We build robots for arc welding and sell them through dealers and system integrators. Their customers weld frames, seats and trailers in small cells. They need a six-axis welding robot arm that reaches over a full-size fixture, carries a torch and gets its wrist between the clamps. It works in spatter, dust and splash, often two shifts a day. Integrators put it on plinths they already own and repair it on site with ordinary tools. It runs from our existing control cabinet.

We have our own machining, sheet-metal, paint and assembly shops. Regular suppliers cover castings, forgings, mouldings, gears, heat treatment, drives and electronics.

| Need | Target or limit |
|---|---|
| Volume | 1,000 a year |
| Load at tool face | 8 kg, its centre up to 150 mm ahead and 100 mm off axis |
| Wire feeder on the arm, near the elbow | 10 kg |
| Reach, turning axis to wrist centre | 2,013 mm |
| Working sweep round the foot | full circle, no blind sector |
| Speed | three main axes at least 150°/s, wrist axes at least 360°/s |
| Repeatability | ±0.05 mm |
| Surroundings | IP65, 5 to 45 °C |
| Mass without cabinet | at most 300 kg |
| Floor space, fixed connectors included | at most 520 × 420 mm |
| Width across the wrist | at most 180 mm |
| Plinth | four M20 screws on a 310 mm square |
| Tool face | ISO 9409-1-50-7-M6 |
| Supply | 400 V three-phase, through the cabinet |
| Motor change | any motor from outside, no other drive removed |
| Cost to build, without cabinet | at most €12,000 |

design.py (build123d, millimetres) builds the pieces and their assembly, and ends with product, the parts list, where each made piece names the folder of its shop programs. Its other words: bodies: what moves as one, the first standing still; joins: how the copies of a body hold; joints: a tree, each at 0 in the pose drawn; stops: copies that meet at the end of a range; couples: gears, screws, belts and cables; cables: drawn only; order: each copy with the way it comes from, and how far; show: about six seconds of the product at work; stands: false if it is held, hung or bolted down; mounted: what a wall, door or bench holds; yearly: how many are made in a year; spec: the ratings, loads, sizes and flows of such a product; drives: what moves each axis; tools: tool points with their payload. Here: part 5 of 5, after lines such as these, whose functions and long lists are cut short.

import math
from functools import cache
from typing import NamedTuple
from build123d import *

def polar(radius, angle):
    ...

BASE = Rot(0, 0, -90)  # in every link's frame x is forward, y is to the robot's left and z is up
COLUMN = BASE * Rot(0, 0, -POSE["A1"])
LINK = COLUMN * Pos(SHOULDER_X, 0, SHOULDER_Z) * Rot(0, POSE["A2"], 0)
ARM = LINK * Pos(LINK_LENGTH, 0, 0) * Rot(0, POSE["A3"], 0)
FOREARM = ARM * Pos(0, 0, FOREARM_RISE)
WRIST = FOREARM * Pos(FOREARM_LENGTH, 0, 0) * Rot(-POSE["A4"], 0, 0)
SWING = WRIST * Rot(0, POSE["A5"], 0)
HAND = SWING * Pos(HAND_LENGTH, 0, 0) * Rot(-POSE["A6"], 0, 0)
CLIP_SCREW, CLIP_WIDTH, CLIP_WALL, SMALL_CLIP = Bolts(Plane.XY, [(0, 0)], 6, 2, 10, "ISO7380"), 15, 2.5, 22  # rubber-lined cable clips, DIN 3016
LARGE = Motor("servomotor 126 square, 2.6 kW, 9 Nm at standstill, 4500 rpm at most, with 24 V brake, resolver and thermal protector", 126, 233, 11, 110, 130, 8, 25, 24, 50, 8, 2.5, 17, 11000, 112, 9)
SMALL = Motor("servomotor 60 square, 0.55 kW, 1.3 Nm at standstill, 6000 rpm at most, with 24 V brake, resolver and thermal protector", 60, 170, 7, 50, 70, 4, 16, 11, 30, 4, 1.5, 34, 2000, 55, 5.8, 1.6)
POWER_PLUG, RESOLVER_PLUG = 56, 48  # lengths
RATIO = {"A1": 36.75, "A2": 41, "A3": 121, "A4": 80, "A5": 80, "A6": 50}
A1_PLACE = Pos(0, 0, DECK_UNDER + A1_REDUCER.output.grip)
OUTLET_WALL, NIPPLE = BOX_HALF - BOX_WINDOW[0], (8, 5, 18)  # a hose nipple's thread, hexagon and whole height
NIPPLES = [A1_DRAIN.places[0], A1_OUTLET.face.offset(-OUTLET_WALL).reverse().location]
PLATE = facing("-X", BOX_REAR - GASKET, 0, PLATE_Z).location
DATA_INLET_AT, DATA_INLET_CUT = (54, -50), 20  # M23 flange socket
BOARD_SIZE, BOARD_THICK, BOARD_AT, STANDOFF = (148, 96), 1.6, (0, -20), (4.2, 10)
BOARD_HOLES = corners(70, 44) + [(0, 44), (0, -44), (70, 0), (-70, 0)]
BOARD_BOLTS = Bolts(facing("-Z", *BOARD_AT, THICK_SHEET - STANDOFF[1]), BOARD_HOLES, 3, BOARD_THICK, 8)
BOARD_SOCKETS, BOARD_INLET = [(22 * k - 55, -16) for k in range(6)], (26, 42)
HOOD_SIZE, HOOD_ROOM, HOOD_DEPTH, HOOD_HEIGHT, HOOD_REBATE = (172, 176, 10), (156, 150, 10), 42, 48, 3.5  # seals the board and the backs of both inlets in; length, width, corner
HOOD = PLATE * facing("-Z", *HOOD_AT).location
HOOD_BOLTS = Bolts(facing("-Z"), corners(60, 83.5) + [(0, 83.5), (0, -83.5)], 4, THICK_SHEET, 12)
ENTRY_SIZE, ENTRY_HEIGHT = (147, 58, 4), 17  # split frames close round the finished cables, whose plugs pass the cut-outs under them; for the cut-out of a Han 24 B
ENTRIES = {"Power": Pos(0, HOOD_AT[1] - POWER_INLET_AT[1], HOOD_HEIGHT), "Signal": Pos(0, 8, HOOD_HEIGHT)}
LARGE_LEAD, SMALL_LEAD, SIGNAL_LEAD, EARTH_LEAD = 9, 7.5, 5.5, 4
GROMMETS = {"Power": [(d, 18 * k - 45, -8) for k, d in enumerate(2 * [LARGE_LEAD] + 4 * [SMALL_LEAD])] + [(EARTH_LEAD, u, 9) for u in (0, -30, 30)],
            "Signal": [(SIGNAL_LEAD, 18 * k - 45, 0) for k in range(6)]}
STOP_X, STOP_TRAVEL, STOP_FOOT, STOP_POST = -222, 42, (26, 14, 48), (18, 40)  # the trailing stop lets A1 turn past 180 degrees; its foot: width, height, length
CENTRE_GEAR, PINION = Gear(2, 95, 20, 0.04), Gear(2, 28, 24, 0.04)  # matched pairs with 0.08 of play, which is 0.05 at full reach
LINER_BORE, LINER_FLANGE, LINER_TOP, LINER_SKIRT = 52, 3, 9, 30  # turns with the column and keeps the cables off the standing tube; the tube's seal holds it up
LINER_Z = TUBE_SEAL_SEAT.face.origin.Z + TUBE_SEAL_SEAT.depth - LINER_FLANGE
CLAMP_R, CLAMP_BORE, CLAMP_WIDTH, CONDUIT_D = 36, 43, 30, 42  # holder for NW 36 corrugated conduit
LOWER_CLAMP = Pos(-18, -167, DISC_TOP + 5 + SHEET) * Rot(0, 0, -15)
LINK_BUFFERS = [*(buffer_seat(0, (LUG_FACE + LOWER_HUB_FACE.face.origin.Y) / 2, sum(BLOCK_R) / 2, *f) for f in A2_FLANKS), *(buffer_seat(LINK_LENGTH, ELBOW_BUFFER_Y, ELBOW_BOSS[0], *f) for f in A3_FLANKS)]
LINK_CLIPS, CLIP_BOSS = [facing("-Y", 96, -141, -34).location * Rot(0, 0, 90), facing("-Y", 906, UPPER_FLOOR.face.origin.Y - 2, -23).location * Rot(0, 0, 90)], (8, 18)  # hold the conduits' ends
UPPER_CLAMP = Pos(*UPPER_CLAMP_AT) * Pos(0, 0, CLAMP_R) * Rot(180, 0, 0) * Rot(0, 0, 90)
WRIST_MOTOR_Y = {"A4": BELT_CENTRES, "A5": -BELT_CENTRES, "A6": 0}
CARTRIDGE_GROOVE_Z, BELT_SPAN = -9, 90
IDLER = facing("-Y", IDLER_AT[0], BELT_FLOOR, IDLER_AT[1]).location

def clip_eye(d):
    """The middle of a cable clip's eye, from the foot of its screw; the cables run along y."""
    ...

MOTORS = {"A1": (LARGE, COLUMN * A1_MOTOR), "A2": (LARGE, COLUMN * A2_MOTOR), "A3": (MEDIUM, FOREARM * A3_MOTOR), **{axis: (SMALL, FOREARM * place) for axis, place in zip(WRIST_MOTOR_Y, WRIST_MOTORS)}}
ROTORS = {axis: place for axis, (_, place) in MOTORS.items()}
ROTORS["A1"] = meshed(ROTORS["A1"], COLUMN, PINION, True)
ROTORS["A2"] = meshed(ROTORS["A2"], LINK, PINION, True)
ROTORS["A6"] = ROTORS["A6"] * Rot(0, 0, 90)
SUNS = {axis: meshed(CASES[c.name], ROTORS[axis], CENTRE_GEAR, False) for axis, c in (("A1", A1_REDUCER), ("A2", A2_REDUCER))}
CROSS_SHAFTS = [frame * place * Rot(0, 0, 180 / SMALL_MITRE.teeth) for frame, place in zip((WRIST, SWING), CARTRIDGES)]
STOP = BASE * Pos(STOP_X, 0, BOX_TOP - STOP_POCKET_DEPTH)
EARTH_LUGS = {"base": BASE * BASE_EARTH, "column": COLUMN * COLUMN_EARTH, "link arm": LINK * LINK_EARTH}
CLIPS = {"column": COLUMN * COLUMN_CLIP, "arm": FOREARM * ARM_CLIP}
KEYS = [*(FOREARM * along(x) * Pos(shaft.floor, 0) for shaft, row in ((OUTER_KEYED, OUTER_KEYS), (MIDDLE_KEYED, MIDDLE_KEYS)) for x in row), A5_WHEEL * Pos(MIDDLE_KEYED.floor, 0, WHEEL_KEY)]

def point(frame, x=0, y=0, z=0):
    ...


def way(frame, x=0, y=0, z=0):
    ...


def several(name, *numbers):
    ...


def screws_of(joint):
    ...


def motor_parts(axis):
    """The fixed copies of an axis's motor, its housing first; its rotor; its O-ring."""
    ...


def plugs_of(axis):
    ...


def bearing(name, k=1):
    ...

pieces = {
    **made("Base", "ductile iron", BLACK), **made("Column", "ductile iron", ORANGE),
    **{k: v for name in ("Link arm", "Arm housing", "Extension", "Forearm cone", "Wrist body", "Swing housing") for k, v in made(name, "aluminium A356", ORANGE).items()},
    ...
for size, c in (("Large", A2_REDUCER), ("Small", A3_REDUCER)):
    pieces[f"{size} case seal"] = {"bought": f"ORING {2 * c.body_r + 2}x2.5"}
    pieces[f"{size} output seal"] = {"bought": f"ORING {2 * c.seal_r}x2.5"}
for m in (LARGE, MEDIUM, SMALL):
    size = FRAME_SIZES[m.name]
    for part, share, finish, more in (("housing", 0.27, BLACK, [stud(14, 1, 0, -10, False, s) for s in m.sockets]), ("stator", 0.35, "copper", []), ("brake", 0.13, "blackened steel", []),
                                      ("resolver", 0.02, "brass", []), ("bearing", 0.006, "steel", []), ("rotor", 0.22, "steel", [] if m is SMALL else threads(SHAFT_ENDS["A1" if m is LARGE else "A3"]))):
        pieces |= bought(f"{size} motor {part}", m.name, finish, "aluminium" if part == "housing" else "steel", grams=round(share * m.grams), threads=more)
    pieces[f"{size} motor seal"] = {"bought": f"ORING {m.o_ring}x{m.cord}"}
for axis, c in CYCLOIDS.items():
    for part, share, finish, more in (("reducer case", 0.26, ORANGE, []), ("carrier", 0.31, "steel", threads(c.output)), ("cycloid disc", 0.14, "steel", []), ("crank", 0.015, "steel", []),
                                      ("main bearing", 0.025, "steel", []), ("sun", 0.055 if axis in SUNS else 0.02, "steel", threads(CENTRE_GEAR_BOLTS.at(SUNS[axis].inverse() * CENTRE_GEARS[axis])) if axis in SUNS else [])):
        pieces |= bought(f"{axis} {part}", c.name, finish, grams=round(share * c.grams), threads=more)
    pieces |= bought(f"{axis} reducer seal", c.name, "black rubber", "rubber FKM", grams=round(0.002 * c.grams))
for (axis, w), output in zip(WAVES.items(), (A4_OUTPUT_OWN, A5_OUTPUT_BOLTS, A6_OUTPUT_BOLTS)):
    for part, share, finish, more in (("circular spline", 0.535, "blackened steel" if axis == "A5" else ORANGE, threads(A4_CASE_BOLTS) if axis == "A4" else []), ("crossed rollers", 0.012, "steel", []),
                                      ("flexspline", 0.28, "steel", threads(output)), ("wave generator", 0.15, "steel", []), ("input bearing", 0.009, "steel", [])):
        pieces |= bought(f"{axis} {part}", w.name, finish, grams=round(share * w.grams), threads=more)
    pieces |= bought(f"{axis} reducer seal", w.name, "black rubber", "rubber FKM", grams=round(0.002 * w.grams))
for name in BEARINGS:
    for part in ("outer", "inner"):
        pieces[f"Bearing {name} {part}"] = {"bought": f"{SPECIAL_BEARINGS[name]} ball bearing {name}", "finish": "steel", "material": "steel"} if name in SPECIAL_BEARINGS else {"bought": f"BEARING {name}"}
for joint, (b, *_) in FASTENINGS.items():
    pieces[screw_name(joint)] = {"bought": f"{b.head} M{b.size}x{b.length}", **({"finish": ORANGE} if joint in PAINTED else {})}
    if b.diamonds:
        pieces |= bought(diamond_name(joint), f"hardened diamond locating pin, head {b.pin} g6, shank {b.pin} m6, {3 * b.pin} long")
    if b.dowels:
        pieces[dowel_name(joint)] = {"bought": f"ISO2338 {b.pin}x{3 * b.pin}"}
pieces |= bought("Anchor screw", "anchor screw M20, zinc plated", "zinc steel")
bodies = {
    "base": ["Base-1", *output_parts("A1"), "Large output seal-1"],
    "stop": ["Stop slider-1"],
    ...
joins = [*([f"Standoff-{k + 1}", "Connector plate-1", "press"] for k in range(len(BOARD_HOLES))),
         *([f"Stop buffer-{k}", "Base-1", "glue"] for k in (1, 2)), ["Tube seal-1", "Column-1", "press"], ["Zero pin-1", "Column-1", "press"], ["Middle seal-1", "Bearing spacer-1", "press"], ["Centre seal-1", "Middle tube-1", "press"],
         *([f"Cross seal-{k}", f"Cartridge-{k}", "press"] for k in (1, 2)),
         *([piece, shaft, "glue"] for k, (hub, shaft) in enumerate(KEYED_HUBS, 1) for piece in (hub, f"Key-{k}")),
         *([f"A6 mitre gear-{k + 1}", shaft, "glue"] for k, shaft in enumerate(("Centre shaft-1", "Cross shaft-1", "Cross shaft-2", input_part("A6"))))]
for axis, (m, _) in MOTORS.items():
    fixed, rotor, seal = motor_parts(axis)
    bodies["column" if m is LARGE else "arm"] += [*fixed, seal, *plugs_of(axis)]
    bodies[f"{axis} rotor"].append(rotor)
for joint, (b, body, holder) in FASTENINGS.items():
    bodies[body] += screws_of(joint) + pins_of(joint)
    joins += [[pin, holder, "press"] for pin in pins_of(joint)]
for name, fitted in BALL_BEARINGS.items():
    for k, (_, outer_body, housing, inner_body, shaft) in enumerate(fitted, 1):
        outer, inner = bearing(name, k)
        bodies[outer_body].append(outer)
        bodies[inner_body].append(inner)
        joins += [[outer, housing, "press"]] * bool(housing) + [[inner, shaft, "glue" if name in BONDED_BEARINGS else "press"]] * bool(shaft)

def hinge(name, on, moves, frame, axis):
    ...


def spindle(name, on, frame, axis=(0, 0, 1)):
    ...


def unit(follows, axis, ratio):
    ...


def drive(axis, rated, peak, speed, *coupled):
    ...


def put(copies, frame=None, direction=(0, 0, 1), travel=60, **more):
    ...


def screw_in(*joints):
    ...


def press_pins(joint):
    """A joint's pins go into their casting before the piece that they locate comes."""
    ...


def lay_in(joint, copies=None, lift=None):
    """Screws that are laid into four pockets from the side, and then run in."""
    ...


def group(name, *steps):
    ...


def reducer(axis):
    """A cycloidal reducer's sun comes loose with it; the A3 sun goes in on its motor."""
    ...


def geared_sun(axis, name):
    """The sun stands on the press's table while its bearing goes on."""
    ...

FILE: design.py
def motor(axis, *extras):
    """A motor with its O-ring and what its shaft carries, built aside."""
    fixed, rotor, seal = motor_parts(axis)
    return group(f"{axis} motor", put([*fixed, rotor]), put(seal, MOTORS[axis][1], travel=70), *extras)


def fit_motor(axis, travel):
    first = 4 * list(WRIST_MOTOR_Y).index(axis) + 1 if axis in WRIST_MOTOR_Y else 0
    aside = lambda place: [[15 * v for v in way(MOTORS[axis][1], *DOWN)], [math.copysign(30, place.position.X) * v for v in way(MOTORS[axis][1], *AHEAD)]]
    washers = [put(f"Motor washer-{first + k}", path=aside(place)) for k, place in enumerate(SMALL.bolts.places)] * bool(first)
    return [put(f"@{axis} motor", MOTORS[axis][1], DOWN, travel), *washers, *screw_in(f"{axis} motor")]


def lay_key(k, *then):
    """Into its seat from the side; then: the way by which it gets there."""
    return put(f"Key-{k}", path=[[3 * v for v in way(KEYS[k - 1], *AHEAD)], *then])


def cross_drive(k, which):
    """The second bearing goes in under a sleeve that bears on both its rings, while the shaft's tip stands on the anvil."""
    place = CROSS_SHAFTS[k - 1]
    shaft = group(f"{which} cross shaft", put(f"Cross shaft-{k}"), put(bearing("6800", 2 * k - 1), place, UP, 60))
    return group(f"{which} cartridge", put(f"Cartridge-{k}"), put(f"Cartridge ring-{k}", place, DOWN, 20), put(f"Cross seal-{k}", place, UP, 15), shaft, put(f"@{which} cross shaft", place, DOWN, 60),
                 put(bearing("6800", 2 * k), place, UP, 30), put(f"Small shim-{k + 1}", place, DOWN, 12), put(f"A6 mitre gear-{k + 1}", place, DOWN, 12))


UP, DOWN, AHEAD, BACK, LEFT, RIGHT = (0, 0, 1), (0, 0, -1), (1, 0, 0), (-1, 0, 0), (0, 1, 0), (0, -1, 0)
order = [
    put("Base-1"),
    put("Stop slider-1", BASE), put(several("Stop buffer", 1, 2), BASE), put("Stop cover-1", BASE), *screw_in("stop cover", "earth"),
    geared_sun("A1", "6816"), group("A1 reducer", reducer("A1"), put("@A1 sun", COLUMN, UP, 30), put("Large case seal-1", COLUMN, UP, 110), put("Large output seal-1", COLUMN, DOWN, 10)),
    group("column", put("Column-1"), put("Cable liner-1", COLUMN, DOWN, 130), put("Tube seal-1", COLUMN, DOWN, 120), press_pins("A1 case"), put("@A1 reducer", COLUMN, DOWN, 110), *screw_in("A1 case")),
    press_pins("A1 output"), put("@column", COLUMN, UP, 115), *screw_in("A1 output"),
    group("cable tube", put("Cable tube-1"), put("Tube ring-1", BASE, UP, 200)), put("@cable tube", BASE, DOWN, 400), put("Earth lug-1", BASE, DOWN, 10), *screw_in("cable tube", "A1 drain", "base earth"),
    *[put(f"Hose nipple-{k}", BASE * place, UP, 10) for k, place in enumerate(NIPPLES, 1)],
    *lay_in("anchor", several("Anchor washer", 1, 2, 3, 4), 10), *lay_in("anchor"),
    group("connector plate", put("Connector plate-1"), put(several("Standoff", *range(1, len(BOARD_HOLES) + 1)), BASE * PLATE, UP, 20), put("Resolver board-1", BASE * PLATE, DOWN, 20), *screw_in("board"),
          put(["Power inlet-1", "Data inlet-1"], BASE * PLATE, UP, 30), *screw_in("power inlet", "data inlet"),
          group("hood", put("Board hood-1"), put("Hood gasket-1", BASE * HOOD, DOWN, 10)), put("@hood", BASE * HOOD, UP, 30),
          put(several("Bonded seal", *range(1, len(HOOD_BOLTS.spots) + 1)), BASE * HOOD, DOWN, 10), *screw_in("hood"),
          put(["Power entry-1", "Signal entry-1"], BASE * HOOD, UP, 20), *screw_in("Power entry", "Signal entry")),
    put("Plate gasket-1", BASE, BACK, 20), put(several("Limiter", *range(1, 9)), BASE, BACK, 10), put("@connector plate", BASE, BACK, 80), *screw_in("plate"),
    group("A1 pinion", put("A1 pinion-1"), put(bearing("6908"), COLUMN, UP, 95)),
    motor("A1", put("@A1 pinion", ROTORS["A1"]), put("Pinion washer-1", ROTORS["A1"]), *screw_in("A1 pinion")), *fit_motor("A1", 155),
    put("Stop finger-1", COLUMN, AHEAD, 40), put("Earth lug-2", COLUMN, UP, 10), put("Small clip-1", COLUMN, BACK, 20),
    *screw_in("cross bolt", "finger", "column earth", "column clip", "A1 filler", "A2 oil", "pinion drain"), put("Gauge cartridge-1", COLUMN, UP, 11),
    group("lower holder", put("Lower bracket-1"), put("Conduit holder-1", COLUMN, UP, 20), *screw_in("lower holder")), put("@lower holder", COLUMN, UP, 30), *screw_in("lower bracket"),
    geared_sun("A2", "6002"), group("A2 reducer", reducer("A2"), put("@A2 sun", COLUMN, LEFT, 30), put("Large case seal-2", COLUMN, LEFT, 90), put("Large output seal-2", COLUMN, RIGHT, 10)),
    press_pins("A2 case"), put("@A2 reducer", COLUMN, RIGHT, 90), *screw_in("A2 case"),
    put("Zero pin-1", COLUMN, RIGHT, 40), put("Shoulder stop-1", COLUMN, RIGHT, 50), *screw_in("A2 stop"),
    motor("A2", put("A2 pinion-1", ROTORS["A2"]), put("Pinion washer-2", ROTORS["A2"]), *screw_in("A2 pinion")), *fit_motor("A2", 80),
    group("link arm", put("Link arm-1"), press_pins("A2 output"), press_pins("A3 output"), put("Gauge cartridge-2", LINK, RIGHT, 11),
          *[put(name, LINK * b.face.location, UP, 11) for name, b in zip((*several("Shoulder buffer", 1, 2), *several("Elbow buffer", 1, 2)), LINK_BUFFERS)]),
    put("@link arm", COLUMN, RIGHT, 30), *screw_in("A2 output"), put("Earth lug-3", LINK, RIGHT, 15), *screw_in("link arm earth"),
    group("A3 reducer", reducer("A3"), put("Small case seal-1", ARM, LEFT, 70), put("Small output seal-1", ARM, RIGHT, 10)),
    group("forearm", put("Forearm cone-1"), press_pins("cone"), press_pins("A4 case"), put("Cone ring-1", FOREARM, BACK, 10),
          group("extension", put("Extension-1"), press_pins("extension")), put("@extension", FOREARM, BACK, 20), *screw_in("cone")),
    group("arm", put("Arm housing-1"), press_pins("A3 case"), press_pins("motor plate"), put("@A3 reducer", ARM, RIGHT, 70), *screw_in("A3 case"), put("Arm ring-1", FOREARM, AHEAD, 10),
          put("@forearm", FOREARM, AHEAD, 20), *lay_in("extension"), put("Gauge cartridge-3", ARM, LEFT, 11),
          put("Small clip-2", ARM, DOWN, 10), *screw_in("arm clip", "A3 oil 0", "A3 oil 1")),
    put("@arm", ARM, LEFT, 30), *screw_in("A3 output"), put(several("Conduit clip", 1, 2), path=[[12 * v for v in way(LINK, *RIGHT)], [8 * v for v in way(LINK, *UP)], [60 * v for v in way(LINK, *RIGHT)]]),
    put(screws_of("conduit clip 0") + screws_of("conduit clip 1"), LINK, RIGHT, 70),
    motor("A3", put("A3 sun-1", ROTORS["A3"]), *screw_in("A3 pinion")), *fit_motor("A3", 65),
    group("A4 reducer", reducer("A4"), put("A4 case ring-1", FOREARM, BACK, 35), put("A4 output ring-1", FOREARM, AHEAD, 10)),
    put("@A4 reducer", FOREARM, AHEAD, 45), *lay_in("A4 case"),
    group("outer tube", put("Outer tube-1"), put(bearing("60/28"), FOREARM, BACK, 30), lay_key(1), lay_key(2), put("A4 pulley-1", FOREARM, BACK, 20)),
    put("@outer tube", FOREARM, BACK, 760),
    group("spacer", put("Bearing spacer-1"), put("Spacer ring-1", WRIST, AHEAD, 10), put("Middle seal-1", WRIST, AHEAD, 10)),
    group("middle tube", put("Middle tube-1"), put("Centre seal-1", WRIST, AHEAD, 10), put(bearing("6003", 1), WRIST, AHEAD, 30), put("@spacer", WRIST, BACK, 830), put(bearing("6003", 2), WRIST, BACK, 760),
          put(bearing("6703", 2), WRIST, BACK, 450), put(bearing("6703", 1), WRIST, BACK, 140), put("Large shim-1", WRIST, AHEAD, 20), lay_key(4)),
    group("A5 pinion", put("A5 mitre pinion-1"), put(bearing("698"), WRIST, AHEAD, 12)),
    group("wrist body", put("Wrist body-1"), press_pins("A5 case"), put("@middle tube", WRIST, BACK, 120), put("@A5 pinion", path=[[20 * v for v in way(WRIST, *AHEAD)], [70 * v for v in way(WRIST, *LEFT)]]),
          *screw_in("head oil")),
    put("@wrist body", WRIST, AHEAD, 760), *lay_in("A4 output"),
    lay_key(3, [60 * v for v in way(FOREARM, *BACK)]), put("A4 belt-1", FOREARM, BACK, 30),
    group("tube pulley", put("Tube pulley-1"), put(bearing("6806", 2), FOREARM, BACK, 10)), put("@tube pulley", FOREARM, BACK, 60),
    group("centre shaft", put("Centre shaft-1"), put(bearing("MR128", 2), FOREARM, BACK, 340), put(bearing("MR128", 1), FOREARM, BACK, 70), put(bearing("MR128", 3), FOREARM, AHEAD, 290),
          put("Coupling-1", FOREARM, BACK, 20), *screw_in("coupling")),
    put("@centre shaft", FOREARM, BACK, 920),
    *[put(name, path=[[12 * v for v in way(WRIST, *AHEAD)], [60 * v for v in way(WRIST, *LEFT)]]) for name in ("Small shim-1", "A6 mitre gear-1")],
    cross_drive(1, "rear"), put("@rear cartridge", WRIST, RIGHT, 40), *screw_in("rear cartridge"), put(bearing("6806"), WRIST, RIGHT, 30),
    group("A5 reducer", reducer("A5"), put("A5 case ring-1", WRIST, RIGHT, 20), put("Large shim-2", WRIST, RIGHT, 20), lay_key(5), put("A5 mitre wheel-1", WRIST, RIGHT, 20)),
    put("@A5 reducer", WRIST, LEFT, 35), *screw_in("A5 case"),
    group("A6 reducer", reducer("A6"), put("A6 case ring-1", SWING, BACK, 35), put("Small shim-4", SWING, BACK, 12), put("A6 mitre gear-4", SWING, BACK, 12)), cross_drive(2, "front"),
    group("swing housing", put("Swing housing-1"), press_pins("cheek"), put("@A6 reducer", SWING, AHEAD, 50), *screw_in("A6 case"), put("@front cartridge", SWING, RIGHT, 65), *screw_in("front cartridge", "nose oil")),
    put("@swing housing", SWING, RIGHT, 100),
    put("Cheek-1", SWING, LEFT, 30), *screw_in("cheek", "A5 output"),
    put(several("Wrist pulley", 1, 2), SWING, RIGHT, 20), *screw_in("rear pulley", "front pulley"), put("A6 belt-1", SWING, RIGHT, 20),
    group("idler", put("Eccentric-1"), put(bearing("63001"), SWING, LEFT, 20)), put("@idler", SWING, RIGHT, 20), *screw_in("eccentric"),
    put(several("Belt guide", 1, 2), SWING, RIGHT, 15), *screw_in("rear guide", "front guide"),
    put("Cover gasket-1", SWING, RIGHT, 15), put(several("Limiter", 9, 10), SWING, RIGHT, 10), put("Side cover-1", SWING, RIGHT, 20),
    put("Cover gasket-2", SWING, LEFT, 15), put(several("Limiter", 11, 12), SWING, LEFT, 10), put("Side cover-2", SWING, LEFT, 20), *screw_in("near cover", "far cover"),
    put("Tool flange-1", HAND, AHEAD, 20), *screw_in("flange"),
    put("A5 belt-1", FOREARM, BACK, 30),
    group("motor plate", put("Motor plate-1"), put("Motor gasket-1", FOREARM, AHEAD, 10)), put("@motor plate", FOREARM, BACK, 20), *screw_in("motor plate"),
    motor("A4", put("A4 motor pulley-1", FOREARM, AHEAD, 40), *screw_in("A4 motor pulley")), *fit_motor("A4", 50),
    motor("A5", put("Motor pulley-1", FOREARM, AHEAD, 40), *screw_in("motor pulley")), *fit_motor("A5", 45),
    motor("A6"), *fit_motor("A6", 45), *screw_in("belt ports"),
    group("upper holder", put("Upper bracket-1"), put("Conduit holder-2", ARM, DOWN, 20), *screw_in("upper holder")), put("@upper holder", ARM, RIGHT, 20), *screw_in("upper bracket"),
    *[put(plugs_of(axis), path=[[9 * v for v in way(place, *UP)], [60 * v for v in way(place, *(LEFT if axis == "A3" else AHEAD))]]) for axis, (_, place) in MOTORS.items()],
]


def cable(d, finish, *stations):
    """stations: (body, frame, point) or, where the cable is held, (body, frame, point, direction)."""
    spots = [(frame * Pos(*p)).position for _, frame, p, *_ in stations]
    through = []
    for k, (body, frame, _, *held) in enumerate(stations):
        chords = [(b - a).normalized() for a, b in zip(spots[max(k - 1, 0):k + 1], spots[max(k, 1):k + 2])]
        through.append([body, [round(v, 2) for v in spots[k]], way(frame, *held[0]) if held else [round(v, 4) for v in sum(chords, Vector()).normalized()]])
    return {"d": d, "finish": finish, "through": through}


def in_link_clip(k, u, v):
    return "link arm", LINK * LINK_CLIPS[k] * clip_eye(CONDUIT_D), (v, 0, u), RIGHT


def conduit_ways(u=0, v=0):
    """The lower and the upper conduit, or a strand so far off their middle."""
    lower = [("column", COLUMN, (-116 - 0.7 * u, -118 - 0.7 * u, 352 + v), (0.72, -0.7, 0.05)), ("column", COLUMN * LOWER_CLAMP, (0, -u, CLAMP_R + v), AHEAD),
             ("link arm", LINK, (20, -186 - u, -1 + v), (0.97, 0.17, -0.18)), in_link_clip(0, u, v), ("link arm", LINK, (150, -163 - u, v), AHEAD)]
    upper = [("link arm", LINK, (860, -166 - u, 9 + v), AHEAD), in_link_clip(1, u, v), ("link arm", LINK, (958, -178 - u, -2 + v), (0.9, -0.25, -0.33)),
             ("arm", FOREARM, (160, -186 - u, -78 + v), (0.9, 0.42, 0.05)), ("arm", FOREARM * UPPER_CLAMP, (-CLAMP_WIDTH / 2, -u, CLAMP_R - v), BACK)]
    return lower, upper


def under_the_hump(x, y, lift, side):
    """In a slack loop to the cable tube, up it, back through the column's tunnel, and out of its mouth toward the left (side 1) or the right (-1).
    Nothing holds the cables between the hood and the column's clips, so 0.7 m of them take A1's twist."""
    over = LINER_Z + LINER_TOP + 3.5 + lift
    return [("base", BASE, (x - 55, 1.5 * y, 50 - lift), AHEAD), ("base", BASE, (x, y, 100), UP), ("column", COLUMN, (x, y, LINER_Z - 12), UP), ("column", COLUMN, (-36, y, over), BACK),
            ("column", COLUMN, (-96, y, over), BACK), ("column", COLUMN, (-127 - 0.8 * lift, y + 4 * side, 356 + 0.6 * lift), (-0.6, 0.35 * side, -0.7))]


def clipped(body, u, v, direction):
    """A place in the cable clip of that body, so far off the middle of its eye."""
    return body, CLIPS[body] * clip_eye(SMALL_CLIP), (u, 0, v), direction


def out_of_hood(kind, k):
    """From the back of the power inlet, or the board's k-th socket, through the k-th grommet of that entry."""
    _, u, v = GROMMETS[kind][k]
    entry = BASE * HOOD * ENTRIES[kind]
    start = (entry, (u, v, 20 - HOOD_HEIGHT)) if kind == "Power" else (BASE * PLATE * BOARD_BOLTS.face.location, (*BOARD_SOCKETS[k], BOARD_THICK + 8))
    return [("base", *start, UP), ("base", entry, (u, v, -4), UP), ("base", entry, (u, v, ENTRY_HEIGHT + 2), UP)]


def into_conduit(y, u=0, v=0):
    """From the tunnel's mouth through the lower conduit."""
    return [("column", COLUMN, (-158 - u / 2, y / 2 - 54, 341 + v / 2), (0.1, -1, 0.05)), *conduit_ways(u, v)[0]]


def earth_wire(body, *route):
    return cable(EARTH_LEAD, "yellow green rubber", *route, (body, EARTH_LUGS[body], (17, 0, 4.6), BACK))


def lead(k, axis, power):
    """The k-th of the twelve cables, from the base's connector or the board to its plug on the motor."""
    m, place = MOTORS[axis]
    x, y, lift = (11, 8 * (1.5 - k), 16) if m is LARGE else (0, 8 * (3.5 - k // 2), 7) if power else (-9, 6 * (3.5 - k // 2), 0)
    start = out_of_hood("Power" if power else "Signal", k // 2)
    socket = place * m.sockets[not power]
    end = ("column" if m is LARGE else "arm", socket, (0, 0, POWER_PLUG if power else RESOLVER_PLUG), DOWN)
    if m is LARGE:
        z, plug = 330 + 8 * (3 - k), (COLUMN.inverse() * socket).position
        u, v = polar(5.5 if power else 7.5, 180 - 90 * k)
        route = [("column", COLUMN, (-164 - v, y + 40, 341 - u), (-0.2, 0.97, -0.1)), clipped("column", u, v, RIGHT)]
        if axis == "A1":
            route += [("column", COLUMN, (-134, 142, z)), ("column", COLUMN, (plug.X - 20, 162, z + 16)), ("column", COLUMN, (plug.X, plug.Y, 430), UP)]
        else:
            route += [("column", COLUMN, (-85, 162, z), AHEAD), ("column", COLUMN, (plug.X - 50, 140, z + 14), (1, -0.1, 0.3))]
    else:
        u, v = polar(12, 45 * k)
        route = [*into_conduit(y, u, v), ("link arm", LINK, (500, -178 - u, 12 + v), AHEAD), *conduit_ways(u, v)[1]]
        if axis == "A3":
            route += [("arm", FOREARM, (212 + u, -14, -112 + v), (-0.3, 0.7, -0.65)), ("arm", FOREARM, (165, 12, -166 + 2 * v)), ("arm", FOREARM, (105, 22, -150 + (-16 if power else 16)), (-0.9, 0.4, 0))]
        else:
            a, b = polar(7, 60 * k)
            route += [("arm", FOREARM, (208 + u, -20, -87 + v), (-0.45, 0.9, 0)), ("arm", FOREARM, (140, 22 + 1.3 * a, -84 - 1.3 * b), BACK), clipped("arm", a, b, RIGHT)]
    return cable(GROMMETS["Power" if power else "Signal"][k // 2][0], "black rubber", *start, *under_the_hump(x, y, lift, 1 if m is LARGE else -1), *route, end)


# Electrics. The cabinet, with the six drives, the brake supply and the two-channel stop circuit, is left out; its stop button cuts the drives and drops the brakes.
# Rail: drive outputs, 400 V three-phase, X30. A1 and A2 6 A rated, 14 A peak (4 x 1.5 mm2); A3 3 A, 9 A; A4 to A6 1.3 A, 4 A (4 x 0.75 mm2). One power cable a motor, from X30 to its power plug.
# Rail: brakes, 24 V, X30. A1 and A2 0.8 A, A3 0.5 A, A4 to A6 0.3 A; a pair in each power cable, switched in the cabinet.
# Rail: resolver board, 24 V 0.4 A, X31, to its J1, with the RS-485 pair; the board makes its own 12, 5 and 3.3 V, and has a tracking converter and an exciter for each motor.
# Resolvers and winding thermistors: one screened cable a motor, from J2 to J7 of the board to its resolver plug.
# Earth: a core in each power cable, the earth screw at the base's foot, and a green and yellow wire from X30 to each of base, column and link arm; the arm is earthed through its four motors.
cables = [
    *[lead(2 * k + n, axis, not n) for k, axis in enumerate(MOTORS) for n in (0, 1)],
    earth_wire("base", *out_of_hood("Power", 6), ("base", BASE, (-140, -8, 120), UP)),
    earth_wire("column", *out_of_hood("Power", 8), *under_the_hump(4, 20, 9, 1), ("column", COLUMN, (-156, 56, 347), LEFT), clipped("column", -6.2, -6.4, RIGHT), ("column", COLUMN, (-85, 154, 340), AHEAD)),
    earth_wire("link arm", *out_of_hood("Power", 7), *under_the_hump(-6, -19, 0, -1), *into_conduit(-19), ("link arm", LINK, (190, -165, -20), DOWN), ("link arm", LINK, (150, -160, -44), BACK), ("link arm", LINK, (66, -138, -30))),
    *[cable(CONDUIT_D, "black plastic", *stations) for stations in conduit_ways()],
    cable(4, "black rubber", ("base", BASE * PLATE * BOARD_BOLTS.face.location, (*BOARD_INLET, BOARD_THICK + 10), UP), ("base", BASE * PLATE, (*DATA_INLET_AT, -14), UP)),
    cable(9, "black rubber", ("base", BASE * NIPPLES[0], (0, 0, NIPPLE[2]), UP), ("base", BASE, (-50, 45, 100), (-0.9, -0.4, -0.1)), ("base", BASE, (-120, -20, 102), (-0.6, -0.7, -0.2)),
          ("base", BASE * NIPPLES[1], (0, 0, NIPPLE[2]), DOWN)),  # the A1 drain hose
]

product = {
    "name": "Six-axis welding robot, 8 kg, 2013 mm reach",
    "yearly": 1000,
    "pieces": pieces,
    "bodies": bodies,
    "joins": joins,
    "joints": [
        hinge("A1", "base", "column", COLUMN * A1_PLACE, DOWN), hinge("A2", "column", "link arm", LINK, LEFT), hinge("A3", "link arm", "arm", ARM, LEFT),
        hinge("A4", "arm", "wrist", WRIST, BACK), hinge("A5", "wrist", "swing", SWING, LEFT), hinge("A6", "swing", "hand", HAND, BACK),
        {"name": "stop", "type": "slide", "on": "base", "moves": "stop", "at": point(STOP), "axis": way(BASE, *LEFT), "range": [-STOP_TRAVEL, STOP_TRAVEL]},
        spindle("A1 sun", "column", SUNS["A1"], DOWN), spindle("A1 rotor", "column", ROTORS["A1"]),
        spindle("A2 sun", "column", SUNS["A2"]), spindle("A2 rotor", "column", ROTORS["A2"], DOWN), spindle("A3 rotor", "arm", ROTORS["A3"], DOWN),
        spindle("A4 tube", "arm", FOREARM, BACK), spindle("A4 rotor", "arm", ROTORS["A4"], DOWN),
        spindle("A5 input", "wrist", WRIST, LEFT), spindle("A5 tube", "wrist", WRIST, BACK), spindle("A5 rotor", "arm", ROTORS["A5"], DOWN),
        spindle("A6 input", "swing", SWING * Pos(BELT_SPAN, 0, 0), AHEAD), spindle("front cross shaft", "swing", CROSS_SHAFTS[1]), spindle("rear cross shaft", "wrist", CROSS_SHAFTS[0]),
        spindle("A6 rotor", "wrist", WRIST, BACK), spindle("idler", "swing", SWING * IDLER),
    ],
    # The middle tube and the centre shaft run through A4, and the rear cross shaft through A5, so each wrist axis drags those after it, and the controller makes that good;
    "couples": [
        unit("A1 sun", "A1", RATIO["A1"] - 1), unit("A2 sun", "A2", RATIO["A2"]), unit("A3 rotor", "A3", 1 - RATIO["A3"]),
        *({"follows": f"A{k} rotor", "drive": f"A{k} sun", "ratio": -CENTRE_GEAR.teeth / PINION.teeth, "between": [f"A{k} pinion-1", f"Centre gear-{k}"]} for k in (1, 2)),
        unit("A4 tube", "A4", -RATIO["A4"]),
        {"follows": "A4 rotor", "drive": "A4 tube", "between": ["A4 motor pulley-1", "A4 pulley-1"], "belt": "A4 belt-1"},
        unit("A5 input", "A5", -RATIO["A5"]),
        {"follows": "A5 tube", "drive": "A5 input", "ratio": -1, "between": ["A5 mitre pinion-1", "A5 mitre wheel-1"]},
        {"follows": "A5 rotor", "drive": "A5 tube", "between": ["Motor pulley-1", "Tube pulley-1"], "belt": "A5 belt-1"},
        unit("A6 input", "A6", RATIO["A6"]),
        {"follows": "front cross shaft", "drive": "A6 input", "ratio": -1, "between": ["A6 mitre gear-3", "A6 mitre gear-4"]},
        {"follows": "rear cross shaft", "drive": "front cross shaft", "between": ["Wrist pulley-1", "Wrist pulley-2"], "belt": "A6 belt-1"},
        {"follows": "idler", "drive": "front cross shaft", "between": [bearing("63001")[0], "Wrist pulley-2"], "belt": "A6 belt-1", "crossed": True},
        {"follows": "A6 rotor", "drive": "rear cross shaft", "ratio": -1, "between": ["A6 mitre gear-1", "A6 mitre gear-2"]},
    ],
    # The controller ends A2's and A3's ranges one degree before their buffers meet
    "stops": [{"joint": "stop", "at": end * STOP_TRAVEL, "between": ["Stop slider-1", f"Stop buffer-{k}"]} for k, end in ((1, 1), (2, -1))],
    "drives": [drive("A1", 870, 2030, 200), drive("A2", 1060, 2450, 175), drive("A3", 400, 1100, 190), drive("A4", 70, 140, 430), drive("A5", 44, 90, 430, "A4"), drive("A6", 26, 44, 630, "A4")],  # A6's motor turns with A5 too
    "tools": [{"on": "Tool flange-1", "at": point(HAND), "payload_kg": 8}],
    "cables": cables,
    "order": order,
    "show": [
        {"move": {"A1": 50, "A2": 40, "A3": 15, "A5": 50}, "seconds": 1.2},
        {"move": {"A1": 75, "A2": 50, "A3": 0, "A4": 25, "A5": 55, "A6": 90}, "seconds": 1.8, "steady": True},
        {"move": {"A1": 20, "A2": 5, "A3": -25, "A4": -90, "A5": -60, "A6": -270}, "seconds": 1.2},
        {"move": {"A1": -80, "A2": 35, "A3": 10, "A4": 0, "A5": 60, "A6": 0}, "seconds": 1.5},
        {"move": {"A1": 0, "A2": 0, "A3": 0, "A5": 0}, "seconds": 1.3},
    ],
    "stands": False,
    "mounted": ["Base-1", *screws_of("anchor")],
    "spec": {"grams": 260000, "ip": 65, "volts": 400, "mates": [["Tool flange-1", "PCD 50"]]},
}
